Body shops, sheet-metal shops and joiners who have compressed air on the wall drill small holes all day. They need a pistol-shaped air drill that stays light on long jobs and works close to a wall or into a corner.

Users change bits many times an hour with bare hands, and a loose tool for that soon gets lost. Bits jam in breakthrough, so the drill must survive being stalled and must run backwards to free the bit. The hand that holds the drill should also set speed and direction. Expanding air makes metal cold and carries oil mist, so neither the cold nor the exhaust should reach the user's hand, face or work. Between jobs the drill lies in a van or on a dirty bench.

It competes at the low-priced end of the trade range, and the factory cost decides whether it is built.

| Need | Target or limit |
|---|---|
| Yearly volume | 20,000 |
| Factory cost | 40 euros at most |
| Bit shanks | round, 1 to 10 mm |
| Free speed at 6.3 bar | 1,600 to 2,200 rpm |
| Stall torque at 6.3 bar | 4 Nm at least, both ways |
| Push on the bit | 200 N |
| Air supply | 4 to 6.3 bar; must hold 7 bar |
| Hose connection | takes a G1/4 male nipple (ISO 228) |
| Air use while running | 500 l/min free air at most |
| Trigger force at 6.3 bar | 35 N at most |
| Spindle axis to a wall beside or above | 25 mm at most |
| Length, without bit | 225 mm at most |
| Height, without hose | 170 mm at most |
| Mass | 1.3 kg at most |

## Design

The worst moment in this drill's life is a bit that jams. The brief asks for at least 4 Nm at stall, so I size everything between rotor and handle for 5 Nm, with 200 N of push on the bit and 7 bar in the feed passages.

**Getting 5 Nm within 25 mm of a wall**

A vane motor is simple, reverses by swapping its ports, and doesn't mind being stalled. I settle on a 26 mm bore and a 22.5 mm rotor, 35 mm long. At the widest place a vane stands out 3.43 mm, so at 6.3 bar it gives at best 0.63 × 3.43 × 35 × 13 = 980 Nmm. That is far short of 4 Nm, so the motor can't drive the chuck directly. A much larger bore won't fit the 25 mm limit and would take more air at every turn. I keep the motor small, let it run at about 16,000 rpm, and gear it down.

One pair of gears is the cheapest reduction. With an 8-tooth pinion of module 0.5, though, 5 Nm at the spindle puts 606 Nmm on a pitch radius of 2 mm, which is 303 N on one side. The neck behind the pinion is 3.15 mm thick, and a force of 322 N along the line of action, 6.45 mm away, bends it to about 680 MPa. A larger pinion would cure that, but then the wheel and the offset between the shafts grow too.

Three planets round the same pinion balance its side loads and keep everything on one axis. With 8, 25 and 58 teeth the ratio is 1 + 58/8 = 8.25, and since 66 divides by three the planets sit evenly. Each planet pin carries 5,000/(3 × 8.25) = 202 N. At 4.45 mm from the spindle's flange that bends a 4 mm pin to 143 MPa. Twist in the rotor's neck is 99 MPa.

The whole motor slides into a 34 mm bore in the housing: gasket, end plate, cylinder, end plate, spacer and the tail of the ring gear. A nut on the nose, M39 × 1, clamps the stack through the outer rings of the two spindle bearings, so no screws or bosses widen the barrel. One 2.5 mm pin, 15 mm from the axis, keys the stack to the housing. At 5 Nm it sees 333 N, or 68 MPa in shear. The push on the bit runs from the chuck through a spacer into the two 6201 bearings and down the same stack.

The rotor needs a small gap at each end. The cylinder is 35.0 mm long and the rotor 34.9. The front bearing alone locates the rotor, and a shim chosen for each motor centres it; the rear bearing may slide.

**One bore for speed and direction**

A separate reversing valve behind the motor would be easy to understand, but it needs another machined bore, more seals and more length. The cost aim decides against it. I put both jobs in one cartridge behind the trigger. A brass bushing holds a zinc spool that turns through 80 degrees, and the trigger's steel stem runs through the middle of the spool. The lever stands out on the left, where a right-handed user's thumb finds it. Its slot in the housing stops it, and a sprung ball holds either end. The spool feeds one motor port and vents the other.

The stem's O-ring closes on a 90 degree cone, touching at about 6.4 mm diameter, so 6.3 bar holds it shut with 0.63 × 32 = 20 N. A 9 mm seal would need 40 N and miss the limit. A pilot valve would make the trigger lighter, but at 20 N plus a light spring I can do without its cost. The trigger travels 4 mm, and part travel gives part speed.

Exhaust straight out of the barrel would be the shortest path, and it would blow over the hand and the work. Instead it passes round the cylinder, through windows in the valve bushing, down the handle and out round the hose inlet. That chills the handle, so a rubber grip covers it.

**Changing bits by hand**

A chuck with one sleeve needs a spindle lock. With two sleeves the user holds the rear one and turns the front one, and no lock is needed. The front sleeve turns a nut with a conical thread, which drives three jaws along bores slanted at 16 degrees. The thread's pitch is 1.5 mm at a mean radius of about 11.5 mm, a lead angle of 1.2 degrees, so friction holds the grip. Thirty-six small balls take the nut's thrust.

A bought chuck would save tooling, and the 3/8-24 UNF spindle would accept one. I make ours as part of the drill's own mechanism, and accept the tooling. A left-hand M5 screw stops it unwinding in reverse.

**What 20,000 a year allows**

The housing is die cast in A380 aluminium. That volume pays for a die with slides, which form the handle's ducts, the trigger pocket and the feed passages. In return they ask for draft, and for flat starts where long holes are drilled. Trigger and reversing valve are zinc castings, with their fits machined. Diffuser and chuck sleeves are moulded in glass-filled nylon, with ribs in place of lumps.

End plates, spacers and ring gear are sintered, so their shapes follow one pressing direction. Cylinder, rotor, planets and chuck nut are case-hardening steel, with stock left for grinding where they run. The spindle is cold forged in 42CrMo4. The jaws are metal injection moulded, hardened and ground. Vanes are milled from phenolic laminate, which is light and needs little oil. Bearings, bronze bushes, pins, balls, O-rings, screws, circlips, shim and inlet screen are bought in standard sizes.

Assembly starts with the housing, its two sealing balls and the grip. The valve cartridge goes in from the front and one cross pin holds it. Spring, trigger and set screw follow, then diffuser, inlet and screen. The locating pin and gasket go into the motor bore, and the motor, built and shimmed on the bench, slides in as one. Ring gear, greased spindle set and clamp nut close it. The finished chuck is screwed on last, and a dust plug closes the inlet for storage.

**Check against the brief**

- Volume: not shown. The processes suit 20,000 a year, but machine hours must be worked out.
- Cost: not costed, so open; every piece must be priced before tooling is ordered. The single valve cartridge, the direct trigger, the clamp nut in place of screws and the plain fibre-card gasket serve it.
- Shanks: 0.8 to 10.1 mm as drawn, so 1 mm is met. The 0.1 mm at the top is thin: the tolerances of jaws and stop must be added up before 10 mm counts as met.
- Free speed: to be tested; I estimate 1,940 rpm at 6.3 bar.
- Stall torque: to be tested; I estimate 4.9 Nm.
- Surviving a jam: not shown. At 7 bar that estimate rises to 5.4 Nm, and the rotor's inertia adds a peak that must be worked out for gears, neck and pins.
- Push of 200 N: to be tested, with the chuck's grip.
- Air supply: to be tested. At 4 bar I estimate 1,660 rpm. For 7 bar, most walls are 1.5 mm or more, but the spool has only 0.7 mm beside its detent pocket. That wall sees about 0.7 × 2.6²/(2 × 0.7²) = 5 MPa, little for zinc.
- Hose connection: met, G1/4, threaded 12.5 mm deep.
- Air use: to be tested; I estimate 450 l/min.
- Trigger force: to be tested; I estimate 22 to 28 N.
- Axis to wall: met, 21.25 mm at the chuck.
- Length: met, about 203 mm with the jaws shut.
- Height: met, 153 mm with the dust plug in.
- Mass: met on paper. The pieces add up to 1.13 kg, and the first sample goes on the scales.
- Cold and exhaust: the air leaves at the handle's foot, below the hand. How cold the grip and the bare neck get isn't known, and must be measured on a long run.

One weak spot I can't accept: there is no muffler behind the diffuser, so the drill will be loud, and over a working day that can damage hearing. A bearable noise is missed, and the exhaust must get a muffler before release. Still to be worked out are what fills the handle's duct above the diffuser, how it is held there, how it stays clear of oil and ice, and how much back pressure it may cause before free speed falls under 1,600 rpm or stall torque under 4 Nm. Noise, free speed and stall torque must then be measured with it in place.

Some others remain. The front bearing's play can let the rotor's end gap wander between about 0.02 and 0.08 mm, so that play needs a limit. The clamp nut has only 1 mm of wall over its thread, and needs a tightening torque to suit. The chuck body isn't hardened; the balls clear it by 0.15 mm, which the tracks' tolerances must keep. The front sleeve has only a light press fit on its nut, and if that loosens, a thin lip behind the nose ring must hold it; the fit has to be worked out for creep in the nylon. The casting's neck has two cored holes that must be plugged with balls, because without them it would be 12 mm thick there and porous.

design.py (build123d, millimetres) builds the pieces and their assembly, and ends with product, the parts list, where each made piece names the folder of its shop programs. Its other words: bodies: what moves as one, the first standing still; joins: how the copies of a body hold; joints: a tree, each at 0 in the pose drawn; holds_by: the pair that keeps a setting, or hand, or load; flexible: thin and springy; stops: copies that meet at the end of a range; couples: gears, screws, belts and cables; followers: pushed along until they touch; springs: their two ends; order: each copy with the way it comes from, and how far; show: about six seconds of the product at work; stands: false if it is held, hung or bolted down; comes_out: pulls right out; planet: wheels on a carrier; yearly: how many are made in a year; spec: the ratings, loads, sizes and flows of such a product; tolerances: datums, sizes and fits that matter, by piece. Part 1 of 2:

FILE: design.py
from functools import cache
from math import acos, cos, degrees, pi, radians, sin, sqrt, tan

from build123d import *

# x runs back along the spindle from the housing's shoulder, y from handle to barrel. Turned outlines are (x, diameter).
# Angles round an axis count from +y toward +z.

# Housing
BARREL_L, BARREL_HALF, BARREL_CORNER, BACK_LEAN, BACK_R = 63, 20.8, 16.3, 3, 200
PANEL_X, PANEL_D, PANEL_DEPTH = 35, 24, 0.4
NECK_FRONT, NECK_BOTTOM, NECK_HALF, CROWN_X, CROWN_R = 17, -48.5, 13, 46, 160
THROAT_X, THROAT_R, NAPE = 26, 10.5, (72, -36)
NOSE_D, NOSE_L, NOSE_PITCH = 39, 10, 1  # M39 x 1, which leaves a wall of 1.9 under its roots
BORE_D, FLOOR_X = 34, 45  # motor bore
BELT_D, BELT_X, BELT_LEAD = 37.6, (16, 38), 2  # exhaust belt round the cylinder; a cone leads gasket and motor out of it
VALVE_X, VALVE_Y, VALVE_D, CHAMBER_D, CHAMBER_END = 28.5, -34, 17, 13, 66.5  # valve bore and air chamber
POCKET_H, POCKET_W, SLOT_L, ENTRY_W = 24, 14.6, 5.3, 7
THROAT_CORE, THROAT_CORE_Y, THROAT_CORE_L = (11, 2), -44.9, 9.8
NECK_CORE_D, NECK_CORE_L, NECK_CORES = 3, 13.5, [(-23.7, 4.5), (-23.7, -4.5)]  # without these cored holes the neck would be 12 thick and porous
SEALING_BALL, BALL_SEAT_D, BALL_SEAT_L = 3.2, 3.12, 3  # a ball pressed into a reamed seat shuts each
CROSS_PIN_D, CROSS_PIN_L, CROSS_PIN_X, CROSS_PIN_Y = 2.5, 24, 2.8, 6.2  # from the valve bore's mouth and axis
PORT_D, PORT_R, PORT_ANGLES, PORT_SWEEP = 4.5, 13.25, (148, 212), 12  # feed ports in the floor
RISER_X, RISER_Z, RISER_L, RISER_W, RISER_TOP, RISER_DRAFT = 51.8, 5.3, 10.8, 5.2, -13, 1  # cored up from the duct into the ports; the bushing shuts their lower ends
PORT_SOLE = Plane((FLOOR_X, RISER_TOP, 0), z_dir=(-tan(radians(2)), 1, 0))  # the ports' flat, drafted underside, where the risers meet them
CORING_R, CORING_W, CORING_L, CORING_END = 13.6, 4.2, 15, 120
KEY_D, KEY_L, KEY_R, KEY_X, KEY_SLOT = 2.5, 55, 15, -5.5, 2.6  # locating pin
KEY_FLOOR = KEY_X + KEY_L + 0.3  # the bottom of its cored hole

# Handle: rows are (height over the base, front, back, half thickness, fullness of the front), measured from the inlet's axis
RAKE, INLET_AT = 11, (74.8, -108, 0)
BASE = Plane(INLET_AT, (cos(radians(RAKE)), sin(radians(RAKE)), 0), (-sin(radians(RAKE)), cos(radians(RAKE)), 0))
HANDLE = [(0, -35.5, 16, 13.2, 3), (14, -32, 13.5, 13.1, 3.2), (30, -31, 12.5, 13, 3.4), (48, -29.5, 11.5, 12.7, 3.7), (66, -27.5, 10.5, 12.4, 4), (84, -26.5, 10, 12.1, 4)]
BACK_FULLNESS = 2.8  # 2 is an ellipse
GRIP_WALL, GRIP_STRETCH, GRIP_FOOT, GRIP_PANEL, GRIP_PANEL_AT = 1.9, 0.4, 0.8, (10, 34), (-13, 34)
BEAD_H, BEAD_W = 0.4, 2  # round the foot of the grip
GRIP_EDGE = [(83, -29), (71, -32.5), (58, -37.5), (48, -43), (43, -48), (38, -55), (30, -61)]
DUCT = [(-116, 42.5, 65.5, 10.6, 8.6), (-88, 42.9, 60.4, 10.1, 7.7), (-45.5, 43.4, 58.8, 9.4, 6.6)]  # exhaust duct: y, front, back, half width, radius of the front corners
RIB_X, RIB_L, RIB_W = 60.5, 9.5, 7.1  # takes the diffuser's screw
EXHAUST_D, EXHAUST_L, EXHAUST_HOLE = 8, 96, (-18.5, 5.7)
SPOT_D, SPOT_L = 8.6, 65.5  # spot faces at the top of the duct, on which the exhaust holes start
RIM, RECESS, PLENUM_H = 1.5, 2.5, 5
PLENUM = [(RECESS - 1, 10.8, 20.8), (PLENUM_H, 11.2, 20.4)]  # round the inlet: height, back, width
SIDE_POCKET, WEB = [(62.2, -86.5), (66.3, -86.5), (70.5, -58), (68, -43.5), (60.6, -43.5)], 9.4  # coring under the grip
SUPPLY_D, SUPPLY_AT, SUPPLY_L = 5.5, 3.7, 65.5  # drilled air passage
SUPPLY = [(-106, 73.8, 15.2, 13.6), (45.5, 4.3, 7.2, 6)]  # its cored lead (level, middle, length, width) ends in a flat square to the drill
SCREW_AT, SCREW_D, SCREW_L, SCREW_HEAD = -14, 2.9, 9.5, 5.5

# Diffuser and inlet
COLLAR_D, COLLAR_H, COLLAR_WALL, COLLAR_RIBS, VENTS, VENT_D = 25.5, 11, 1.6, 20, [(-21.5, 6), (-21.5, -6), (-29, 0)], 3
RIB_DROP, CHANNEL_X, CHANNEL_DEPTH = 3.5, -17, 1.3  # the ribs start below the plate, and a channel in it leads the air all round the inlet
INLET_THREAD, INLET_PITCH, INLET_TAIL, INLET_D, INLET_AF, INLET_HEX, INLET_L, INLET_BORE = 16, 1, 11.5, 18, 19, 16.5, 24.5, 10
G14_D, G14_PITCH, G14_DRILL, G14_L = 13.157, 1.337, 11.8, 12.5  # G1/4, ISO 228, as deep as ISO 1179-1 asks
RELIEF_L, RELIEF_D, SCREEN_D, SCREEN_DEPTH = 1.6, 14.6, 12, 15

# Valve, from the mouth of its bore
SPOOL_D, SPOOL_L, SWING, FEED_ANGLE = 14, 26.2, 40, 80
LEVER_W, LEVER_T, LEVER_BACK, LEVER_R, KNOB_L, KNOB_H = 6, 4.7, -0.3, 20.2, 7.5, 2.4
BUSHING_L, WINDOW_X, BRIDGE_W = 34.5, (9, 16.5), 6
MOUTH_D, MOUTH_L, STEP_D, STEP_X = 14.8, 4.5, 16, 29.8  # stepped bores, so that no O-ring rubs over a slot or port on its way in
SEAT_X, SEAT_D, SEAT_RIM_D = 28.75, 5.5, 10.6  # a cone of 90 degrees
CORD, GLAND_W, GLAND_H = 1.5, 2.1, 1.2  # O-rings, squeezed by a fifth
SPOOL_RING_X, BUSHING_RING_X, STEM_RING = 6.9, 32.25, (3, 2)
FEED_X = 22  # ports of bushing and spool
SPOOL_WAIST_X, SPOOL_WAIST_D = (9.2, WINDOW_X[1]), 8  # the exhaust passes round this waist
VENT_X, VENT_W, VENT_FLOOR = (14, 20.3), 8, 4.5  # groove of 17 mm2 that vents the idle port into the waist
DETENT_D, DETENT_R, DETENT_FLOOR, DIMPLE_D = 2.5, 5, 18, 2  # a ball in the spool's end drops 0.5 into either of two drilled dimples and sits on its rim
DETENT_SPRING_D, DETENT_WIRE, DETENT_FREE = 2.4, 0.4, 8.5  # it also keeps the spool against the cross pin
STEM_D, STEM_TIP, STEM_WAIST, STEM_HEAD, GUIDE_END, SPOOL_BORE = 5, -16.7, 3, 9, 18, 6
SPRING_D, SPRING_WIRE, SPRING_FREE, SPRING_SEAT = 6.8, 0.6, 17.5, 3
STROKE, TRIGGER_H, TRIGGER_W, TRIGGER_L, FINGER_X, FINGER_R, SET_SCREW_X = 4, 23.4, 14, 12, -9.2, 36, -14.2
TRIGGER_BACK = LEVER_BACK - LEVER_T - STROKE

# Motor
GASKET_T, PLATE_T, CYLINDER_L, CYLINDER_BORE, SPACER_L = 0.5, 4, 35, 26, 9
PART_D = BORE_D - 0.04  # all that slides into the motor bore
ROTOR_D, END_PLAY, SEAL_GAP, HUB_D, SLOT_ROOT = 22.5, 0.05, 0.07, 8, 4.2
OFFSET = (CYLINDER_BORE - ROTOR_D) / 2 - SEAL_GAP
FLOAT = 0.3  # the front bearing alone locates the rotor; the rear one may slide so far each way
FRONT_GAP = 0.2  # the front bearing is pressed home on the rotor's ground shoulder, and stands clear of the plate
SHIM_BORE, SHIM_T = 13, 0.3  # under that bearing's outer ring: chosen for each motor in steps of 0.02, so that the rotor stands midway between its plates
VANES, VANE_T, VANE_H, VANE_END, SLOT_W = 5, 2, 6.8, 4.5, 2.1
POCKET_R, POCKET_END, POCKET_D, POCKET_L = 12.75, 120, 4, 8
GASKET_D, GASKET_HOLE, GASKET_PORT, SPACER_HOLE = 33.8, 19.2, 4.3, 14
EXHAUST_AT, EXHAUST_W, EXHAUST_FLOOR = (CYLINDER_L / 2 - 3.5, CYLINDER_L / 2 + 3.5), 4, 13.2
UNDERPASS_L, UNDERPASS_Y = 29, -14.5  # a flat under the cylinder, which leads the exhaust from the belt into its two holes
LIFT_R, LIFT_W, LIFT_END, LIFT_DEPTH = 6.7, 2, 70, 0.8
SMALL, LARGE = (6, 10.2, 19, 6), (12, 18.4, 32, 10)  # bearings 626 and 6201: bore, inner ring, outside, width
REAR_PLATE_X = FLOOR_X - GASKET_T - PLATE_T
CYLINDER_X = REAR_PLATE_X - CYLINDER_L
SPACER_X = CYLINDER_X - PLATE_T - SPACER_L

# Gears and spindle
MODULE, SUN, PLANET, SHIFT, BACKLASH, PLANETS = 0.5, 8, 25, 0.45, 0.04, 3
PINION_D, PINION_L, RUN_OUT_L, RUN_OUT_R = 5.3, 7.5, 5, 3  # topped, which leaves its teeth a land
RING = SUN + 2 * PLANET
ORBIT, PLANET_D = MODULE * (SUN + PLANET) / 2, MODULE * (PLANET + 1.8 - 2 * SHIFT)  # topped, to clear the pinion's roots
RING_L, RING_TIP_D, LUG_L, LUG_H, PLANET_W, BUSH_D, PIN_D, PIN_L = 15, 28, 1.7, 1.6, 8.5, 7, 4, 14
FLANGE_D, FLANGE_L, JOURNAL_L, SPINDLE_L, CHUCK_SPACER_D, CHUCK_SPACER_L = 25, 6, 24, 37, 18.2, 4.5
SPINDLE_AF, SPINDLE_FLAT_L, CHUCK_SPACER_AF = 10, 4.3, 16  # a thin spanner on the keyed spacer holds the spindle while the chuck goes on or off
MOUNT_D, MOUNT_PITCH, MOUNT_DRILL, MOUNT_DEPTH = 9.525, 25.4 / 24, 8.5, 14  # 3/8-24 UNF
PIN_HOLE = PIN_D - 0.03
BUSH_L, BUSH = 8, (PIN_D + 0.04, BUSH_D + 0.03)  # pressed into its planet on a mandrel, which sizes its bore to this running fit on the m6 pin
RING_X = SPACER_X - RING_L
PLANET_X = RING_X + FLANGE_L + 0.2
BEARINGS_X = RING_X - 2 * LARGE[3]

# Clamp nut
NUT_D, NUT_STEP_D, NUT_STEP_L, NUT_LIP, NUT_LIP_D, NUT_GAP = 41, 37, 11, 2, 27, 0.6
NUT_AF, FLAT_L, NUT_TURN = 38, 9.5, -12
NUT_MOUTH, MOUNT_MOUTH = (1.8, NOSE_D + 0.2), (1.7, 9.8)  # counterbores (depth, diameter) that clear a thread's run-out
NUT_X = BEARINGS_X - NUT_LIP
NUT_L = -NUT_GAP - NUT_X

# Chuck, from its nose
CHUCK_L, CHUCK_D, SEAM, SLEEVE_NOSE_D, SLEEVE_TAIL_D, CHUCK_TURN = 53, 42.5, 37.5, 32.5, 41, 105
FLUTES, FLUTE_DEPTH, FLUTE_W = 12, 0.7, (6.6, 6)
CAP_D, CAP_L, CAP_T, CAP_HOLE, SPIGOT_D = 21, 6, 0.8, 12.2, 18.5
SLEEVE_DOME = [(1.5, CAP_D), (4.5, 30.5), (10, 39)]  # the front flutes run out on it
SEAM_GAP, LIP_X, SPIGOT_END = 0.4, (6.25, 7.75), 8  # the front sleeve's lip runs between nose ring and body
BODY_D, BODY_BORE, BODY_DEPTH, RACE_D, THRUST_D, TAIL_D = 20, 10.5, 31, 28.6, 35, 16
WAIST_X, WAIST_D, BAY_X, BAY_D = 12.5, 17, (16.5, 22.5), 13.2  # grooves in which the jaw bores break out
JAW_D, JAW_L, JAW_ANGLE, JAW_R, JAW_OUT, JAW_LAND = 6, 36.5, 16, 2.7, 6.5, 1.3
OPENING, CAPACITY = 3, (0.8, 10.1)
SCROLL_X, SCROLL_L, SCROLL_D, SCROLL_RIM_D, SCROLL_RIM_X = 17, 7, 32, 36, 5.3  # chuck nut
SCROLL_NOSE_L, SCROLL_NOSE_D, SCROLL_RELIEF = 6.1, 26, ((-4, 0), 22.2)  # its nose bears on the front circlip when the jaws are opened
CLIP_X, FRONT_CLIP, REAR_CLIP = 9.5, (19, 1.2, 2.6, 4), (15.2, 1, 2.2, 3.7)  # DIN 471, 20 and 16: groove, thickness, width, lug
DOGS, DOG_W, NUT_DOG_R, TAIL_DOG_R = 6, 3, 14, 6.3  # each sleeve drives by ribs that lie in keyways; radii of their floors
SCROLL_PITCH, SCROLL_DEPTH, FLANK, FLANK_PLAY, TIP_PLAY, TEETH, TOOTH_R = 1.5, 0.75, 7, 0.06, 0.25, 17, 10  # buttress thread
BALL_D, BALLS, BALL_R, TRACK_R, WASHER_T, WASHER_RIM = 2.5, 36, 15.7, 1.35, 1.5, 0.5  # the balls run aslant between two hollow tracks
STOP_D, STOP_HOLE, STOP_T, STOP_SEAT_D = 27, 16.5, 1.5, 17.5  # steel washer that stops the open jaws, backed by the rear circlip
LOCK_D, LOCK_PITCH, LOCK_L, LOCK_DEPTH = 5, 0.8, 20, 12  # left-hand chuck screw
CHUCK_X = BEARINGS_X - CHUCK_SPACER_L - CHUCK_L
RACE_X, WASHER_X = SCROLL_X + SCROLL_L + 0.2, SCROLL_X + SCROLL_L + BALL_D
THRUST_END = WASHER_X + WASHER_T + 3
SLOPE, LEAN = tan(radians(JAW_ANGLE)), tan(radians(FLANK))
SHUT, OPEN = ((d - OPENING) / 2 / SLOPE for d in CAPACITY)  # the jaws' travel along x
JAW_SHANK = JAW_D - 0.04
JAW_STOP = OPEN - JAW_OUT + JAW_L * cos(radians(JAW_ANGLE)) + JAW_SHANK / 2 * sin(radians(JAW_ANGLE))
FRONT_GROOVE, REAR_GROOVE = (((x, x + t + 0.1), d) for x, (d, t, *_) in ((CLIP_X, FRONT_CLIP), (JAW_STOP + STOP_T, REAR_CLIP)))
HUB_X, SLEEVE_END = REAR_GROOVE[0][1], CHUCK_L - 0.3  # the chuck is screwed home on steel, not on its sleeve

CUT = Mode.SUBTRACT


def polar(r, angle):
    return r * cos(radians(angle)), r * sin(radians(angle))


def across(x):
    return Plane.YZ.offset(x)


def spun(outline):
    """The solid of a closed outline of (x, diameter), about x."""
    return Solid.revolve(Face(Wire.make_polygon([(x, d / 2) for x, d in outline])), 360, Axis.X)


def rod(outline):
    """The solid inside an open outline."""
    return spun([(outline[0][0], 0), *outline, (outline[-1][0], 0)] if outline[-1][1] else [(outline[0][0], 0), *outline])


def band(ends, inside, outside):
    return spun([(ends[0], inside), (ends[1], inside), (ends[1], outside), (ends[0], outside)])


def drilled(holes):
    """Holes (at, along, diameter, depth), each ending in its drill's point."""
    return [Plane(at, z_dir=along) * Rot(0, -90, 0) * rod([(0, d), (depth, d), (depth + 0.3 * d, 0)]) for at, along, d, depth in holes]


def radial(x, angle, r, d, depth):
    """A hole that enters a round of radius r square to its axis."""
    return (x, *polar(r, angle)), (0, *polar(-1, angle)), d, depth


def gear(teeth, shift, root_d, tip_d, thinning):
    """Involute outline, 20 degrees, with a tooth on its first axis."""
    angle, involute = radians(20), lambda a: tan(a) - a
    base = MODULE * teeth / 2 * cos(angle)
    half = lambda r: degrees((pi / 2 + 2 * shift * tan(angle) - thinning / MODULE) / teeth + involute(angle) - involute(acos(min(base / r, 1))))
    low = max(base, root_d / 2)
    flank = [low + (tip_d / 2 - low) * f for f in (0, 0.45, 1)]
    edges = [Edge.make_three_point_arc(*(polar(r, side * half(r)) for r in flank)) for side in (1, -1)]
    edges += [Edge.make_line(polar(root_d / 2, side * half(low)), polar(low, side * half(low))) for side in (1, -1) if base > root_d / 2]
    for r, a, b in ((tip_d / 2, -half(tip_d / 2), half(tip_d / 2)), (root_d / 2, half(low), 360 / teeth - half(low))):
        edges.append(Edge.make_three_point_arc(polar(r, a), polar(r, (a + b) / 2), polar(r, b)))
    return Face(Wire.combine([e.rotate(Axis.Z, 360 * k / teeth) for k in range(teeth) for e in edges])[0])


def oval(height, front, back, half, fullness, grow=0):
    """A section of the handle, fuller than an ellipse, in the base's frame."""
    points = []
    for c, s in (polar(1, 90 + 11.25 * k) for k in range(32)):
        n = fullness if c < 0 else BACK_FULLNESS
        reach = (abs(c) ** n + abs(s) ** n) ** (-1 / n)
        points.append(Vector((front + back) / 2 + ((back - front) / 2 + grow) * reach * c, (half + grow) * reach * s, height))
    return Wire([Edge.make_spline(points, periodic=True, parameters=list(range(33)))])


def handle(grow=0):
    return Solid.make_loft([oval(*row, grow) for row in HANDLE])


def under_grip(rise=0):
    """All that lies below the grip's upper edge."""
    with BuildPart() as zone:
        with BuildSketch(Pos(0, rise)):
            with BuildLine():
                Spline(*GRIP_EDGE)
                Polyline(GRIP_EDGE[-1], (25, -135), (110, -135), GRIP_EDGE[0])
            make_face()
        extrude(amount=BARREL_HALF, both=True)
    return zone.part


def barrel(shrink=0):
    """Four crowned faces, and a crowned back."""
    with BuildPart() as part:
        with BuildSketch(across(0)) as section:
            with BuildLine():
                corner = (BARREL_CORNER - shrink) * sqrt(2)
                for a in range(0, 360, 90):
                    ThreePointArc(polar(corner, a - 45), polar(BARREL_HALF - shrink, a), polar(corner, a + 45))
            make_face()
            fillet(section.vertices(), 1.6)
        extrude(amount=BARREL_L + 2)
        with Locations(Pos(BARREL_L, 0, 0) * Rot(0, 0, BACK_LEAN) * Pos(-BACK_R, 0, 0) * Rot(90, 0, 0)):
            Cylinder(BACK_R, 80, rotation=(0, 0, 180), mode=Mode.INTERSECT)
        fillet(part.faces().sort_by(Axis.X)[-1].edges(), 1.2)
    return part.part


def neck():
    """Joins barrel and handle, and carries the trigger pocket."""
    with BuildPart() as part:
        with BuildSketch():
            with BuildLine():
                Polyline((NECK_FRONT, -10), (NECK_FRONT, NECK_BOTTOM), (THROAT_X, NECK_BOTTOM))
                throat = JernArc((THROAT_X, NECK_BOTTOM), (1, 0), THROAT_R, -80)
                front = PolarLine(throat @ 1, 16, -80)
                back = PolarLine(NAPE, 42, RAKE - 90)
                hollow = TangentArc(NAPE, (BARREL_L - 4, -12), tangent=polar(1, RAKE + 90))
                Line(front @ 1, back @ 1)
                Line(hollow @ 1, (NECK_FRONT, -10))
            make_face()
        extrude(amount=NECK_HALF + 1, dir=(0, 0, 1))
        draft(part.faces().filter_by(lambda f: abs(f.normal_at().Z) < 0.5), Plane.XY, 1.5)
        with Locations((CROWN_X, -40, NECK_HALF - CROWN_R)):
            Cylinder(CROWN_R, 80, rotation=(90, 0, 0), mode=Mode.INTERSECT)
        crown = lambda: part.faces().sort_by(Axis.Z)[-1].edges().filter_by(lambda e: -68 < e.center().Y < -13)
        fillet(crown().filter_by_position(Axis.X, 55, 90), 9)
        fillet(crown().filter_by_position(Axis.X, NECK_FRONT + 1, CROWN_X), 3)
        fillet(part.edges().filter_by(lambda e: e.bounding_box().max.X < NECK_FRONT + 0.5 and e.center().Z > 1 and e.center().Y < -12), 0.8)
        mirror(about=Plane.XY)
    return part.part


@cache
def housing_skin():
    """The outside of the casting, as the two halves of the die form it."""
    with BuildPart() as part:
        add(barrel())
        add(neck() - under_grip())
        fillet(part.edges(Select.NEW), 1.5)
        add((BASE * handle()) & under_grip(1.5))
        for side in (1, -1):
            spot = Plane((PANEL_X, 0, side * BARREL_CORNER), z_dir=(0, 0, side)) * Solid.make_cone(PANEL_D / 2 - 0.5, PANEL_D / 2 + 0.5, 6)
            add(spot - barrel(PANEL_DEPTH), mode=CUT)
        with BuildSketch(Plane.XY.offset(WEB / 2)) as pocket:
            Polygon(*SIDE_POCKET, align=None)
            fillet(pocket.vertices(), 1.5)
        core = extrude(amount=NECK_HALF + 0.5 - WEB / 2, taper=-2, mode=Mode.PRIVATE)
        add([core, core.mirror(Plane.XY)], mode=CUT)
        reach = lambda z: z * tan(radians(SWING)) + LEVER_W / 2 / cos(radians(SWING))  # the slot's ends stop the lever
        top = NECK_HALF + 1
        for z, open_by in ((0, 0), (top, 0.3)):
            with BuildSketch(Plane((VALVE_X - SLOT_L / 2, VALVE_Y, z))):
                Rectangle(SLOT_L + 2 * open_by, 2 * reach(z))
        loft(mode=CUT)
        with BuildSketch(Plane((NECK_FRONT + 3, VALVE_Y, top))):
            Rectangle(12, ENTRY_W + 0.4)
        extrude(amount=-top, taper=1.5, mode=CUT)
    return part.part


def trigger_pocket():
    """Pocket and neck coring, as the front slide forms them."""
    with BuildPart() as part:
        with BuildSketch(across(VALVE_X)), Locations((VALVE_Y, 0)):
            RectangleRounded(POCKET_H, POCKET_W, 2.5)
        extrude(amount=NECK_FRONT - VALVE_X - 1, taper=-1)
        with BuildSketch(across(VALVE_X)), Locations((THROAT_CORE_Y, 0)):
            SlotOverall(*THROAT_CORE, rotation=90)
        extrude(amount=THROAT_CORE_L, taper=1.5)
        with BuildSketch(across(VALVE_X)), Locations(*NECK_CORES):
            Circle(NECK_CORE_D / 2)
        extrude(amount=NECK_CORE_L, taper=1)
    return part.part

def back_cores():
    """Coring behind the motor, the two feed ports and the locating pin's hole."""
    with BuildPart() as part:
        add(rod([(FLOOR_X - 1, SMALL[2] - 0.8), (BARREL_L - 5, SMALL[2] - 1.8), (BARREL_L - 3.5, SMALL[2] - 5)]))
        with BuildSketch(across(FLOOR_X - 1)):
            SlotArc(Edge.make_circle(CORING_R, start_angle=-CORING_END, end_angle=CORING_END), CORING_W)
            for start in (PORT_ANGLES[0], PORT_ANGLES[1] - PORT_SWEEP):
                SlotArc(Edge.make_circle(PORT_R, start_angle=start, end_angle=start + PORT_SWEEP), PORT_D)
        extrude(amount=CORING_L, taper=2)
        split(bisect_by=PORT_SOLE)
        with BuildSketch(across(KEY_FLOOR)), Locations((-KEY_R, 0)):
            Circle(KEY_SLOT / 2)
        extrude(amount=FLOOR_X - 1 - KEY_FLOOR, taper=-1)
    return part.part


def handle_cores():
    """Diffuser seat, exhaust duct and air chamber. Their slide draws along y, not along the handle"""
    level = lambda y: Plane.XZ.offset(-y)
    with BuildPart() as part:
        for y, front, back, half, corner in DUCT:
            with BuildSketch(level(y)) as section:
                Polygon((front, -half), (back, -half), (back, half), (front, half), align=None)
                fillet(section.vertices().group_by(Axis.X)[0], corner)
                fillet(section.vertices().group_by(Axis.X)[-1], 1.5)
        loft(ruled=True)
        for height, back, d in PLENUM:
            with BuildSketch(BASE.offset(height)), Locations((back - 15, 0)):
                RectangleRounded(30, d, d / 2 - 0.5)
        loft()
        with BuildSketch(level(DUCT[-1][0])), Locations((RIB_X, 0)):
            SlotOverall(RIB_L, RIB_W)
        extrude(amount=DUCT[-1][0] - DUCT[0][0], taper=0.6, mode=CUT)
        with BuildSketch(level(DUCT[-1][0])), Locations((RISER_X, RISER_Z), (RISER_X, -RISER_Z)):
            RectangleRounded(RISER_L, RISER_W, 1.5)
        extrude(amount=RISER_TOP + 1 - DUCT[-1][0], dir=(0, 1, 0), taper=RISER_DRAFT)
        split(bisect_by=PORT_SOLE, keep=Keep.BOTTOM)
        add(BASE * Solid.make_loft([oval(z, *HANDLE[0][1:], -RIM - 0.3 * z) for z in (-1, RECESS)]))
        for plane, (height, x, long, wide) in zip((level, BASE.offset), SUPPLY):
            with BuildSketch(plane(height)), Locations((x, 0)):
                Ellipse(long / 2, wide / 2)
        loft()
    return part.part


up_handle = tuple(BASE.z_dir)
HOUSING_HOLES = {
    "supply": [(tuple(BASE.from_local_coords((SUPPLY_AT, 0, PLENUM_H))), up_handle, SUPPLY_D, SUPPLY_L)],
    "exhaust": [(tuple(BASE.from_local_coords((EXHAUST_HOLE[0], side * EXHAUST_HOLE[1], RECESS))), up_handle, EXHAUST_D, EXHAUST_L) for side in (1, -1)],
    "cross pin": [((VALVE_X + CROSS_PIN_X, VALVE_Y + CROSS_PIN_Y, NECK_HALF), (0, 0, -1), CROSS_PIN_D, 2 * NECK_HALF + 1)],
    "screw": [(tuple(BASE.from_local_coords((SCREW_AT, 0, RECESS))), up_handle, 2.3, SCREW_L)],
}
BALL_SEATS = [((VALVE_X, y, z), (1, 0, 0), BALL_SEAT_D, BALL_SEAT_L) for y, z in NECK_CORES]
BELT = [(BELT_X[0], BELT_D), (BELT_X[1], BELT_D), (BELT_X[1] + BELT_LEAD, BORE_D)]
MOTOR_BORE = [(-NOSE_L, BORE_D + 0.8), (-NOSE_L + 0.4, BORE_D), (FLOOR_X, BORE_D), (FLOOR_X, SMALL[2] + 0.01), (FLOOR_X + SMALL[3] + 2 * FLOAT, SMALL[2] + 0.01)]
NOSE = [(-NOSE_L, NOSE_D - 1.2), (-NOSE_L + 0.6, NOSE_D), (0, NOSE_D)]
VALVE_STEP, VALVE_END = VALVE_X + STEP_X + 0.3, VALVE_X + BUSHING_L + 0.1  # pushed home, the bushing has its slot in line with the cross pin
VALVE_BORE = [(NECK_FRONT - 1, VALVE_D), (VALVE_STEP, VALVE_D), (VALVE_STEP + (VALVE_D - STEP_D) / 2 / tan(radians(30)), STEP_D), (VALVE_END, STEP_D)]
INLET_DEPTH = PLENUM_H + INLET_TAIL + 1


def make_housing():
    with BuildPart() as part:
        add(housing_skin())
        add(rod(NOSE))
        add([trigger_pocket(), back_cores(), handle_cores()], mode=CUT)
        add(rod(MOTOR_BORE), mode=CUT)
        add(rod(BELT), mode=CUT)
        add(Pos(0, VALVE_Y) * rod([*VALVE_BORE, (VALVE_END, CHAMBER_D), (CHAMBER_END, CHAMBER_D)]), mode=CUT)
        add(BASE * Solid.make_cylinder(INLET_THREAD / 2, INLET_DEPTH), mode=CUT)
        add(BASE * Solid.make_cylinder((INLET_THREAD - INLET_PITCH) / 2, INLET_DEPTH + 2), mode=CUT)
        add([Solid.make_cylinder(SPOT_D / 2, SPOT_L, Plane(at, z_dir=along)) for at, along, *_ in HOUSING_HOLES["exhaust"]], mode=CUT)
        for holes in (*HOUSING_HOLES.values(), BALL_SEATS):
            add(drilled(holes), mode=CUT)
    return part.part


def make_grip():
    """In the base's frame. Moulded smaller than the handle and stretched on; its outside is drawn as fitted, without the mould's leather grain"""
    with BuildPart() as part:
        add(handle(GRIP_WALL))
        add(split(handle(GRIP_WALL + BEAD_H), Plane.XY.offset(GRIP_FOOT + BEAD_W), Keep.BOTTOM, Mode.PRIVATE))
        add(BASE.location.inverse() * under_grip(), mode=Mode.INTERSECT)
        add(handle(-GRIP_STRETCH), mode=CUT)
        split(bisect_by=Plane.XY.offset(GRIP_FOOT))
        with BuildSketch(Plane.XZ), Locations(GRIP_PANEL_AT):  # a smooth panel
            RectangleRounded(*GRIP_PANEL, 1.5)
        add(extrude(amount=BARREL_HALF, both=True, mode=Mode.PRIVATE) - handle(GRIP_WALL - 0.3), mode=CUT)
    return part.part


def make_diffuser():
    """z = 0 is the handle's base; the collar hangs below it."""
    inner = COLLAR_D / 2 - COLLAR_WALL
    with BuildPart() as part:
        add(Solid.make_loft([oval(z, *HANDLE[0][1:], -RIM - 0.2 - 0.3 * z) for z in (0, RECESS)]))
        with BuildSketch():
            Circle(COLLAR_D / 2)
        extrude(amount=-COLLAR_H, taper=1)
        with BuildSketch(Plane.XY.offset(RECESS)):
            Circle(inner)
            with Locations((SCREW_AT, 0)):
                Circle(SCREW_HEAD / 2 + 2.2, mode=CUT)
            Circle(INLET_D / 2 + 0.4)
        room = extrude(amount=-COLLAR_H - RECESS, taper=0.6, mode=Mode.PRIVATE)
        with BuildSketch(Plane.XY.offset(RECESS - RIB_DROP)), PolarLocations(inner, COLLAR_RIBS):
            Rectangle(2 * inner - INLET_D - 0.8, 1)
        add(room - extrude(amount=-COLLAR_H, taper=-0.6, mode=Mode.PRIVATE), mode=CUT)
        with BuildSketch(Plane.XY.offset(RECESS)):
            with Locations((CHANNEL_X, 0)):
                Rectangle(2 * COLLAR_D, COLLAR_D, align=(Align.MIN, Align.CENTER))
            with Locations((SCREW_AT, 0)):
                Circle(SCREW_HEAD / 2 + 1.4, mode=CUT)
        extrude(amount=-CHANNEL_DEPTH, mode=CUT)
        with Locations((SCREW_AT, 0)):
            Cone(SCREW_HEAD / 2 + 0.7, SCREW_HEAD / 2 + 0.2, COLLAR_H, align=(Align.CENTER, Align.CENTER, Align.MAX), mode=CUT)
        with Locations(Plane((SCREW_AT, 0, 0), z_dir=(0, 0, -1))):
            CounterSinkHole(SCREW_D / 2 + 0.15, SCREW_HEAD / 2, RECESS, 90)
        with Locations(*VENTS):
            Hole(VENT_D / 2)
    return part.part


INLET = [(-INLET_TAIL, INLET_THREAD - 1.6), (-INLET_TAIL + 0.8, INLET_THREAD), (0, INLET_THREAD), (0, INLET_D), (INLET_HEX, INLET_D)]
INLET_NUT = [(INLET_HEX, INLET_AF), (INLET_HEX + 0.9, INLET_AF + 3.1), (INLET_L - 1.3, INLET_AF + 3.1), (INLET_L, INLET_AF - 1)]


def make_inlet():
    """x = 0 is its shoulder."""
    with BuildPart() as part:
        with BuildSketch(across(INLET_HEX)):
            RegularPolygon(INLET_AF / 2, 6, major_radius=False)
        extrude(amount=INLET_L - INLET_HEX)
        add(rod(INLET_NUT), mode=Mode.INTERSECT)
        add(rod(INLET))
        add(band((-RELIEF_L, 0), RELIEF_D, INLET_D), mode=CUT)
        add(rod([(-INLET_TAIL, INLET_BORE), (INLET_L - SCREEN_DEPTH, INLET_BORE), (INLET_L - SCREEN_DEPTH, G14_DRILL), (INLET_L - G14_L, G14_DRILL), (INLET_L - G14_L, G14_D), (INLET_L, G14_D)]), mode=CUT)
    return part.part


NUT = [(0, NUT_STEP_D - 1.6), (0.8, NUT_STEP_D), (NUT_STEP_L, NUT_STEP_D), (NUT_STEP_L, NUT_D - 2), (NUT_STEP_L + 1, NUT_D), (NUT_L, NUT_D)]
NUT_SEAT_X, NUT_THREAD_X, NUT_MOUTH_X = RING_X - NUT_X - 0.5, -NOSE_L - 2.5 - NUT_X, NUT_L - NUT_MOUTH[0]
NUT_BORE = [(0, NUT_LIP_D), (NUT_LIP, NUT_LIP_D), (NUT_LIP, LARGE[2] + 0.01), (NUT_SEAT_X, LARGE[2] + 0.01), (NUT_SEAT_X, BORE_D + 0.03), (NUT_THREAD_X, BORE_D + 0.03),
            (NUT_THREAD_X, NOSE_D), (NUT_MOUTH_X, NOSE_D), (NUT_MOUTH_X, NUT_MOUTH[1]), (NUT_L, NUT_MOUTH[1])]


def make_clamp_nut():
    with BuildPart() as part:
        add(spun(NUT + NUT_BORE[::-1]))
        with BuildSketch(across(NUT_STEP_L)), PolarLocations(NUT_AF / 2 + 2, 2):
            Rectangle(4, NUT_D)
        extrude(amount=FLAT_L, mode=CUT)
    return part.part


def gland(x, d):
    """An O-ring's groove in a round of diameter d."""
    return band((x - GLAND_W / 2, x + GLAND_W / 2), d - 2 * GLAND_H, d + 1)


BUSHING = [(0, VALVE_D - 0.03), (STEP_X, VALVE_D - 0.03), (STEP_X, STEP_D - 0.08), (BUSHING_L - 0.4, STEP_D - 0.08), (BUSHING_L, STEP_D - 0.6)]
BUSHING_FLOOR = SPOOL_L + 0.2
BUSHING_BORE = [(0, MOUTH_D), (MOUTH_L, MOUTH_D), (MOUTH_L + 1, SPOOL_D), (BUSHING_FLOOR, SPOOL_D), (BUSHING_FLOOR, SEAT_D)]
SEAT = [(SEAT_X, SEAT_D), (SEAT_X + (SEAT_RIM_D - SEAT_D) / 2, SEAT_RIM_D), (BUSHING_L - 1, SEAT_RIM_D), (BUSHING_L, SEAT_RIM_D + 2)]
BUSHING_PORTS = [radial(FEED_X, a, VALVE_D / 2, PORT_D, 3) for a in (SWING, -SWING)]
DIMPLES = [((BUSHING_FLOOR, *polar(-DETENT_R, a)), (1, 0, 0), DIMPLE_D, 0.5) for a in (SWING, -SWING)]
PIN_SLOT_W, PIN_SLOT_R = CROSS_PIN_D + 0.2, CROSS_PIN_Y - CROSS_PIN_D / 2 - 0.15
PIN_GROOVE = ((CROSS_PIN_X - CROSS_PIN_D / 2 - 0.3, CROSS_PIN_X + CROSS_PIN_D / 2 + 0.03), 2 * PIN_SLOT_R - 0.2)


def make_valve_bushing():
    with BuildPart() as part:
        add(spun(BUSHING + (BUSHING_BORE + SEAT)[::-1]))
        add(gland(BUSHING_RING_X, STEP_D), mode=CUT)
        with Locations((CROSS_PIN_X, PIN_SLOT_R + 2, 0)):
            Box(PIN_SLOT_W, 4, VALVE_D, mode=CUT)
        with Locations(*((sum(WINDOW_X) / 2, 0, side * (BRIDGE_W / 2 + 3)) for side in (1, -1))):  # exhaust windows
            Box(WINDOW_X[1] - WINDOW_X[0], VALVE_D, 6, mode=CUT)
        add(drilled(BUSHING_PORTS + DIMPLES), mode=CUT)
    return part.part


SPOOL = [(LEVER_BACK, SPOOL_D - 0.04), (SPOOL_L - 0.5, SPOOL_D - 0.04), (SPOOL_L, SPOOL_D - 0.7)]
SPOOL_FEEDS = [radial(FEED_X, a, SPOOL_D / 2, PORT_D, 5) for a in (FEED_ANGLE, -FEED_ANGLE)]
SPRING_POCKET = [(LEVER_BACK - LEVER_T, SPRING_D + 0.9), (SPRING_SEAT, SPRING_D + 0.4)]
SPOOL_ROOM = [(GUIDE_END, SPOOL_BORE), (SPOOL_L, SPOOL_BORE)]
DETENT_POCKET = DETENT_D + 0.1


def lever():
    with BuildPart() as part:
        with BuildSketch(across(LEVER_BACK)):
            Circle(SPOOL_D / 2 + 0.2)
            Rectangle(LEVER_W, LEVER_R - 1, align=(Align.CENTER, Align.MIN))
        extrude(amount=-LEVER_T, taper=1)
        with BuildSketch(across(LEVER_BACK)):
            ribs = [(LEVER_W * (k / 10 - 0.5), LEVER_R - 0.45 * (k % 2 == 0)) for k in range(11)]
            Polygon((LEVER_W / 2, LEVER_R - KNOB_H), *ribs[::-1], (-LEVER_W / 2, LEVER_R - KNOB_H), align=None)
        extrude(amount=-KNOB_L, taper=1)
    return part.part


def make_reverse_valve():
    with BuildPart() as part:
        add([lever(), rod(SPOOL)])
        add(rod([*SPRING_POCKET, (SPRING_SEAT, STEM_D), (GUIDE_END, STEM_D), *SPOOL_ROOM]), mode=CUT)
        add(gland(SPOOL_RING_X, SPOOL_D), mode=CUT)
        add([band(*PIN_GROOVE, VALVE_D), band(SPOOL_WAIST_X, SPOOL_WAIST_D, VALVE_D)], mode=CUT)
        with BuildSketch(Plane((sum(VENT_X) / 2, VENT_FLOOR, 0), (1, 0, 0), (0, 1, 0))):
            SlotCenterToCenter(VENT_X[1] - VENT_X[0], VENT_W)
        extrude(amount=VENT_W, mode=CUT)
        with BuildSketch(across(DETENT_FLOOR)), Locations((-DETENT_R, 0)):
            Circle(DETENT_POCKET / 2)
        extrude(amount=SPOOL_L, mode=CUT)
        add(drilled(SPOOL_FEEDS), mode=CUT)
    return part.part


HEAD_X = SEAT_X + (STEM_HEAD - SEAT_D) / 2  # the head meets the cone when its O-ring is squeezed by a sixth
STEM_GROOVES = [(SET_SCREW_X - 1.8, SET_SCREW_X + 1.8, 4), (GUIDE_END - 3, HEAD_X - STEM_RING[1] - 0.9, STEM_WAIST), (HEAD_X - STEM_RING[1] - 0.1, HEAD_X, STEM_RING[0] + 0.1)]
STEM = [(STEM_TIP, STEM_D - 0.6), (STEM_TIP + 0.3, STEM_D - 0.04), (HEAD_X, STEM_D - 0.04), (HEAD_X, STEM_HEAD), (HEAD_X + 2, STEM_HEAD)]


def make_valve_stem():
    with BuildPart() as part:
        add(rod(STEM))
        add([band(ends, d, STEM_D) for *ends, d in STEM_GROOVES], mode=CUT)
    return part.part


TRIGGER_BORE = STEM_TIP - TRIGGER_BACK


def trigger_casting():
    """x = 0 is its back."""
    with BuildPart() as part:
        with BuildSketch(across(0)):
            RectangleRounded(TRIGGER_H, TRIGGER_W, 2.5)
        extrude(amount=-TRIGGER_L, taper=1)
        with Locations((FINGER_X - FINGER_R, 0, 0)):
            Cylinder(FINGER_R, TRIGGER_W + 2, rotation=(0, 0, 180), mode=CUT)
        fillet(part.faces().sort_by(Axis.X)[0].edges(), 1.8)
        with BuildSketch(across(0)):  # coring
            with Locations((7.6, 0)):
                RectangleRounded(6, 10.4, 1.5)
            with Locations((-7.4, 4.3), (-7.4, -4.3)):
                SlotOverall(6, 2.2)
        extrude(amount=TRIGGER_BORE, taper=2, mode=CUT)
    return part.part


def make_trigger():
    with BuildPart() as part:
        add(trigger_casting())
        add(rod([(TRIGGER_BORE, STEM_D), (0, STEM_D)]), mode=CUT)
        with BuildSketch(Plane((SET_SCREW_X - TRIGGER_BACK, 0, 0), z_dir=(0, -1, 0))):
            Circle(2)  # M4
        extrude(amount=TRIGGER_H, mode=CUT)
    return part.part


SPRING_L = SPRING_SEAT - TRIGGER_BACK
DETENT_X = BUSHING_FLOOR - sqrt(DETENT_D ** 2 - DIMPLE_D ** 2) / 2  # the ball's centre, in its dimple
DETENT_SPRING_L = round(DETENT_X - sqrt((DETENT_D / 2) ** 2 - (DETENT_SPRING_D / 2 - DETENT_WIRE) ** 2) - DETENT_FLOOR, 2)


def make_spring():
    return tube(SPRING_D - 2 * SPRING_WIRE, SPRING_D, SPRING_L)


def make_detent_spring():
    return tube(DETENT_SPRING_D - 2 * DETENT_WIRE, DETENT_SPRING_D, DETENT_SPRING_L)


def key_slot(angle=180):
    """The locating pin's notch in the rim of a motor part."""
    return Rot(0, 0, angle) * Pos(KEY_R + 3 - KEY_SLOT / 2, 0) * Face.make_rect(6, KEY_SLOT)


def make_gasket():
    with BuildPart() as part:
        with BuildSketch():
            Circle(GASKET_D / 2)
            Circle(GASKET_HOLE / 2, mode=CUT)
            with Locations(*(polar(PORT_R, a) for a in PORT_ANGLES)):
                Circle(GASKET_PORT / 2, mode=CUT)
            with Locations((-KEY_R - 3, 0)):
                SlotCenterToCenter(6, KEY_SLOT + 0.2, mode=CUT)
        extrude(amount=GASKET_T)
    return part.part


def make_end_plate(stock=0):
    """x = 0 faces the rotor."""
    with BuildPart() as part:
        with BuildSketch(across(0)) as disc:
            Circle(PART_D / 2 + stock)
            Circle(HUB_D / 2 + 0.1, mode=CUT)
            add(key_slot(), mode=CUT)
            fillet(disc.vertices().group_by(Axis.X)[0], 0.4)
            with Locations(*(polar(PORT_R, a) for a in PORT_ANGLES)):
                Circle(PORT_D / 2 - 0.05, mode=CUT)
        extrude(amount=PLATE_T)
        with BuildSketch(across(0)):  # grooves that lead air under the vanes
            SlotArc(Edge.make_circle(LIFT_R, start_angle=LIFT_END, end_angle=PORT_ANGLES[0]), LIFT_W)
            with PolarLocations((LIFT_R + PORT_R) / 2, 1, PORT_ANGLES[0]):
                Rectangle(PORT_R - LIFT_R, LIFT_W)
            mirror(about=Plane.XZ)
        extrude(amount=LIFT_DEPTH, mode=CUT)
        add(rod([(PLATE_T - 0.5, SMALL[1] + 2), (PLATE_T, SMALL[1] + 3)]), mode=CUT)  # clears the bearing's inner ring
    return part.part

def make_cylinder():
    """Both ends are alike, so it works either way round."""
    with BuildPart() as part:
        with BuildSketch(across(0)):
            Circle(PART_D / 2)
            with Locations((OFFSET, 0)):
                Circle(CYLINDER_BORE / 2, mode=CUT)
            add(key_slot(), mode=CUT)
        extrude(amount=CYLINDER_L)
        with BuildSketch(across(0), across(CYLINDER_L - POCKET_L)):
            for start in (POCKET_END, PORT_ANGLES[1]):
                SlotArc(Edge.make_circle(POCKET_R, start_angle=start, end_angle=start + PORT_ANGLES[0] - POCKET_END), POCKET_D)
        extrude(amount=POCKET_L, mode=CUT)
        with Locations(*((x, EXHAUST_FLOOR + 3, 0) for x in EXHAUST_AT)):
            Box(EXHAUST_W, 6, BORE_D, mode=CUT)
        with Locations((CYLINDER_L / 2, UNDERPASS_Y - 3, 0)):
            Box(UNDERPASS_L, 6, BORE_D, mode=CUT)
    return part.part


ROTOR_L = CYLINDER_L - 2 * END_PLAY
PINION_X = PLANET_X + 0.3 - CYLINDER_X
PINION_END = PINION_X + PINION_L
RUN_OUT = (PINION_END, PINION_END + RUN_OUT_L)  # a neck for the hob, which rises to the journal in a wide radius
PINION_ROOT = MODULE * (SUN - 2.5 + 2 * SHIFT)
RUN_OUT_D = PINION_ROOT - 0.05
RUN_OUT_BEND = RUN_OUT[1] - sqrt(RUN_OUT_R ** 2 - (RUN_OUT_R - (PINION_D - RUN_OUT_D) / 2) ** 2)
FRONT_SEAT, REAR_SEAT = -PLATE_T - FRONT_GAP, FLOOR_X + FLOAT - CYLINDER_X
JOURNAL_D = SMALL[0] + 0.006


def rotor_outline(stock=0):
    """Both ends of the rotor, each from its tip to the body."""
    j, s = JOURNAL_D + 2 * stock, stock
    return ([(PINION_X, PINION_D - 0.6), (PINION_X + 0.3, PINION_D), (RUN_OUT[1], PINION_D), (RUN_OUT[1] + 0.3, j), (FRONT_SEAT - s, j), (FRONT_SEAT - s, HUB_D), (END_PLAY - s, HUB_D), (END_PLAY - s, ROTOR_D + 2 * s)],
            [(REAR_SEAT + SMALL[3], j - 0.6), (REAR_SEAT + SMALL[3] - 0.3, j), (REAR_SEAT, j), (REAR_SEAT, HUB_D), (CYLINDER_L - END_PLAY + s, HUB_D), (CYLINDER_L - END_PLAY + s, ROTOR_D + 2 * s)])


def make_rotor():
    """x = 0 is the cylinder's front."""
    front, rear = rotor_outline()
    with BuildPart() as part:
        add(rod(front + rear[::-1]))
        with BuildSketch(across(0)), PolarLocations(SLOT_ROOT, VANES):
            Rectangle(ROTOR_D, SLOT_W, align=(Align.MIN, Align.CENTER))
        extrude(amount=CYLINDER_L, mode=CUT)
        with BuildSketch():
            with BuildLine():
                sweep_up = RadiusArc((RUN_OUT_BEND, RUN_OUT_D / 2), (RUN_OUT[1], PINION_D / 2), -RUN_OUT_R)
                Polyline(sweep_up @ 1, (PINION_END, HUB_D / 2), (PINION_END, RUN_OUT_D / 2), sweep_up @ 0)
            make_face()
        revolve(axis=Axis.X, mode=CUT)
        with BuildSketch(across(PINION_X)):
            Circle(HUB_D / 2)
            add(gear(SUN, SHIFT, PINION_ROOT, PINION_D + 0.06, BACKLASH), mode=CUT)
        extrude(amount=PINION_L, mode=CUT)
    return part.part


def make_vane():
    """y = 0 is the middle of its round tip."""
    r = VANE_T / 2
    with BuildPart() as part:
        with BuildSketch():
            with BuildLine():
                Polyline((0, r - VANE_END), (0, r), (ROTOR_L, r), (ROTOR_L, r - VANE_END))
                ThreePointArc((ROTOR_L, r - VANE_END), (ROTOR_L / 2, r - VANE_H), (0, r - VANE_END))
            make_face()
        extrude(amount=r, both=True)
        with BuildSketch(across(0)):
            Rectangle(VANE_T, VANE_T, align=(Align.MIN, Align.CENTER))
            Circle(r, mode=CUT)
        extrude(amount=ROTOR_L, mode=CUT)
    return part.part


SPACER_SEAT = (SPACER_L - FRONT_GAP - SMALL[3] - SHIM_T, SMALL[2] - 0.01)


def make_spacer(stock=0):
    """The front bearing is pressed home on the shim, which lies on the floor of its seat."""
    floor, seat_d = SPACER_SEAT[0], SPACER_SEAT[1] - 5 * stock
    with BuildPart() as part:
        with BuildSketch(across(0)):
            Circle(PART_D / 2 + stock)
            add([key_slot(), key_slot(0)], mode=CUT)
        extrude(amount=SPACER_L)
        add(rod([(0, SPACER_HOLE), (floor, SPACER_HOLE), (floor, seat_d), (SPACER_L, seat_d)]), mode=CUT)
    return part.part


def make_ring_gear():
    root_d = MODULE * (RING + 2.5 - 2 * SHIFT)
    with BuildPart() as part:
        with BuildSketch(across(0)):
            Circle(PART_D / 2)
            add(gear(RING, -SHIFT, RING_TIP_D, root_d, -BACKLASH), mode=CUT)
        extrude(amount=RING_L)
        with BuildSketch(across(RING_L)), PolarLocations((root_d + PART_D) / 4, 2):  # two lugs key it to the spacer
            Rectangle(LUG_L, KEY_SLOT - 0.2)
        extrude(amount=LUG_H, taper=5)
    return part.part


def make_planet():
    with BuildPart() as part:
        with BuildSketch(across(0)):
            add(gear(PLANET, -SHIFT, MODULE * (PLANET - 2.5 - 2 * SHIFT), PLANET_D, BACKLASH))
            Circle(BUSH_D / 2, mode=CUT)
        extrude(amount=PLANET_W)
    return part.part


def tube(bore, d, length):
    with BuildPart() as part:
        with BuildSketch():
            Circle(d / 2)
            Circle(bore / 2, mode=CUT)
        extrude(amount=length)
    return part.part


def make_chuck_spacer():
    with BuildPart() as part:
        with BuildSketch(across(0)):
            RegularPolygon(CHUCK_SPACER_AF / 2, 6, major_radius=False)
            Circle(CHUCK_SPACER_D / 2, mode=Mode.INTERSECT)
        extrude(amount=CHUCK_SPACER_L)
        with BuildSketch(across(0)):
            Circle(LARGE[0] / 2 + 0.07)
            Rectangle(SPINDLE_AF + 0.12, CHUCK_SPACER_D, mode=Mode.INTERSECT)
        extrude(amount=CHUCK_SPACER_L, mode=CUT)
    return part.part


def spindle_outline(stock=0):
    j = LARGE[0] + 0.006 + 2 * stock
    return [(-SPINDLE_L, MOUNT_D - 1.6), (-SPINDLE_L + 0.8, MOUNT_D), (-JOURNAL_L, MOUNT_D), (-JOURNAL_L, j - 0.8), (-JOURNAL_L + 0.4, j), (0, j), (0, 17), (0.5, 17), (0.5, FLANGE_D), (FLANGE_L, FLANGE_D)]


def make_spindle():
    """x = 0 is the shoulder behind its bearings."""
    with BuildPart() as part:
        add(rod(spindle_outline()))
        with BuildSketch(across(0)), PolarLocations(ORBIT, PLANETS):
            Circle(PIN_HOLE / 2)
        extrude(amount=FLANGE_L, mode=CUT)
        with BuildSketch(across(-JOURNAL_L)), PolarLocations(SPINDLE_AF / 2 + 1, 2):
            Rectangle(2, LARGE[0])
        extrude(amount=SPINDLE_FLAT_L, mode=CUT)
        add(rod([(-SPINDLE_L, LOCK_D), (LOCK_DEPTH - SPINDLE_L, LOCK_D)]), mode=CUT)
        add(drilled([((-SPINDLE_L, 0, 0), (1, 0, 0), LOCK_D - LOCK_PITCH, LOCK_DEPTH + 3)]), mode=CUT)
    return part.part


BODY_NOSE = [(CAP_T, SPIGOT_D - 0.8), (CAP_T + 0.5, SPIGOT_D + 0.04), (SPIGOT_END, SPIGOT_D + 0.04), (SPIGOT_END, BODY_D), (RACE_X, BODY_D), (RACE_X, RACE_D), (WASHER_X + WASHER_T, RACE_D), (WASHER_X + WASHER_T, THRUST_D)]
BODY_TAIL = [(CHUCK_L, TAIL_D - 1), (CHUCK_L - 0.8, TAIL_D), (JAW_STOP, TAIL_D + 0.2), (JAW_STOP, STOP_SEAT_D), (THRUST_END, STOP_SEAT_D), (THRUST_END, THRUST_D)]  # tapered as the rear sleeve's draft
JAW_BORES = [((THRUST_END + 1, *polar(JAW_R + (THRUST_END + 1) * SLOPE, a)), (-cos(radians(JAW_ANGLE)), *polar(-sin(radians(JAW_ANGLE)), a)), JAW_D, JAW_L) for a in (0, 120, 240)]


def dogs(x, floor_r, rim_r, play=0):
    """The section of the keyways at x, or with play of the ribs that lie in them."""
    with BuildSketch(across(x)) as section, PolarLocations((floor_r + rim_r + DOG_W / 2) / 2, DOGS, 180 / DOGS):
        SlotOverall(rim_r + DOG_W / 2 - floor_r - play, DOG_W - play)
    return section.sketch


def make_chuck_body():
    with BuildPart() as part:
        add(rod(BODY_NOSE + BODY_TAIL[::-1]))
        add(rod([(0, BODY_BORE), (BODY_DEPTH, BODY_BORE), (BODY_DEPTH, LOCK_D + 0.5), (CHUCK_L, LOCK_D + 0.5)]), mode=CUT)
        add([rod([(CHUCK_L - depth, d), (CHUCK_L, d)]) for depth, d in ((MOUNT_DEPTH, MOUNT_D), MOUNT_MOUTH)], mode=CUT)
        add([band((WAIST_X, RACE_X), WAIST_D, BODY_D), band(BAY_X, BODY_BORE, BAY_D)], mode=CUT)
        add([band(*groove, BODY_D + 1) for groove in (FRONT_GROOVE, REAR_GROOVE)], mode=CUT)
        extrude(dogs(CHUCK_L, TAIL_DOG_R, TAIL_D / 2 + 1), amount=HUB_X - 0.2 - CHUCK_L, mode=CUT)
        add(drilled([((CHUCK_L, 0, 0), (-1, 0, 0), MOUNT_DRILL, MOUNT_DEPTH + 3), *JAW_BORES]), mode=CUT)
    return part.part


def crest(x):
    """The radius of the cone that the jaws' teeth lie on, x from the chuck's nose."""
    return JAW_R + JAW_D / 2 / cos(radians(JAW_ANGLE)) + x * SLOPE


def scroll_root(x):
    """The radius at the bottom of the chuck nut's thread, x from the shoulder behind the nut's nose."""
    return crest(SCROLL_X + x) + TIP_PLAY


SCROLL = [(-SCROLL_NOSE_L, SCROLL_NOSE_D), (0, SCROLL_NOSE_D), (0, SCROLL_D - 0.8), (0.6, SCROLL_D), (SCROLL_RIM_X, SCROLL_D), (SCROLL_RIM_X, SCROLL_RIM_D), (SCROLL_L + BALL_D - 0.2, SCROLL_RIM_D)]
SCROLL_CONE = [(x, 2 * (scroll_root(x) - SCROLL_DEPTH)) for x in (0, SCROLL_L)]
SCROLL_RACE = [(x, 2 * BALL_R + BALL_D + 0.1) for x in (SCROLL_L, SCROLL[-1][0])]
NUT_TRACK, WASHER_TRACK = BALL_R - 0.05, BALL_R + 0.05  # the radii of the tracks' middles


def make_chuck_nut():
    """Its right-hand conical buttress thread drives the jaws."""
    def rail(turn, along, down):
        steps = [turn + k / 16 for k in range(17)]
        return Edge.make_spline([Vector(t * SCROLL_PITCH + along, *polar(scroll_root(t * SCROLL_PITCH) - down, 360 * t)) for t in steps])

    deep = SCROLL_DEPTH / (1 - SLOPE) + 0.1
    corners = [(0, 0), (deep * LEAN, deep), (-deep, deep)]
    with BuildPart() as part:
        add(spun(SCROLL + [(-SCROLL_NOSE_L, SCROLL_CONE[0][1]), *SCROLL_CONE, *SCROLL_RACE][::-1]))
        add(band(SCROLL_RELIEF[0], BODY_D, SCROLL_RELIEF[1]), mode=CUT)
        extrude(dogs(0, NUT_DOG_R, SCROLL_D / 2 + 1), amount=SCROLL_RIM_X, mode=CUT)
        fillet(part.edges().filter_by(GeomType.CIRCLE).filter_by(lambda e: abs(e.arc_center.X - SCROLL_L) < 0.1).sort_by(SortBy.RADIUS)[-1], TRACK_R)
        rails = [[rail(turn, *c) for c in corners] for turn in range(-1, 6)]
        walls = [Face.make_surface_from_curves(r[k - 1], r[k]) for r in rails for k in range(3)]
        ends = [Face(Wire.make_polygon([e @ t for e in r])) for r, t in ((rails[0], 0), (rails[-1], 1))]
        add(Solid(Shell(walls + ends)), mode=CUT)
    return part.part
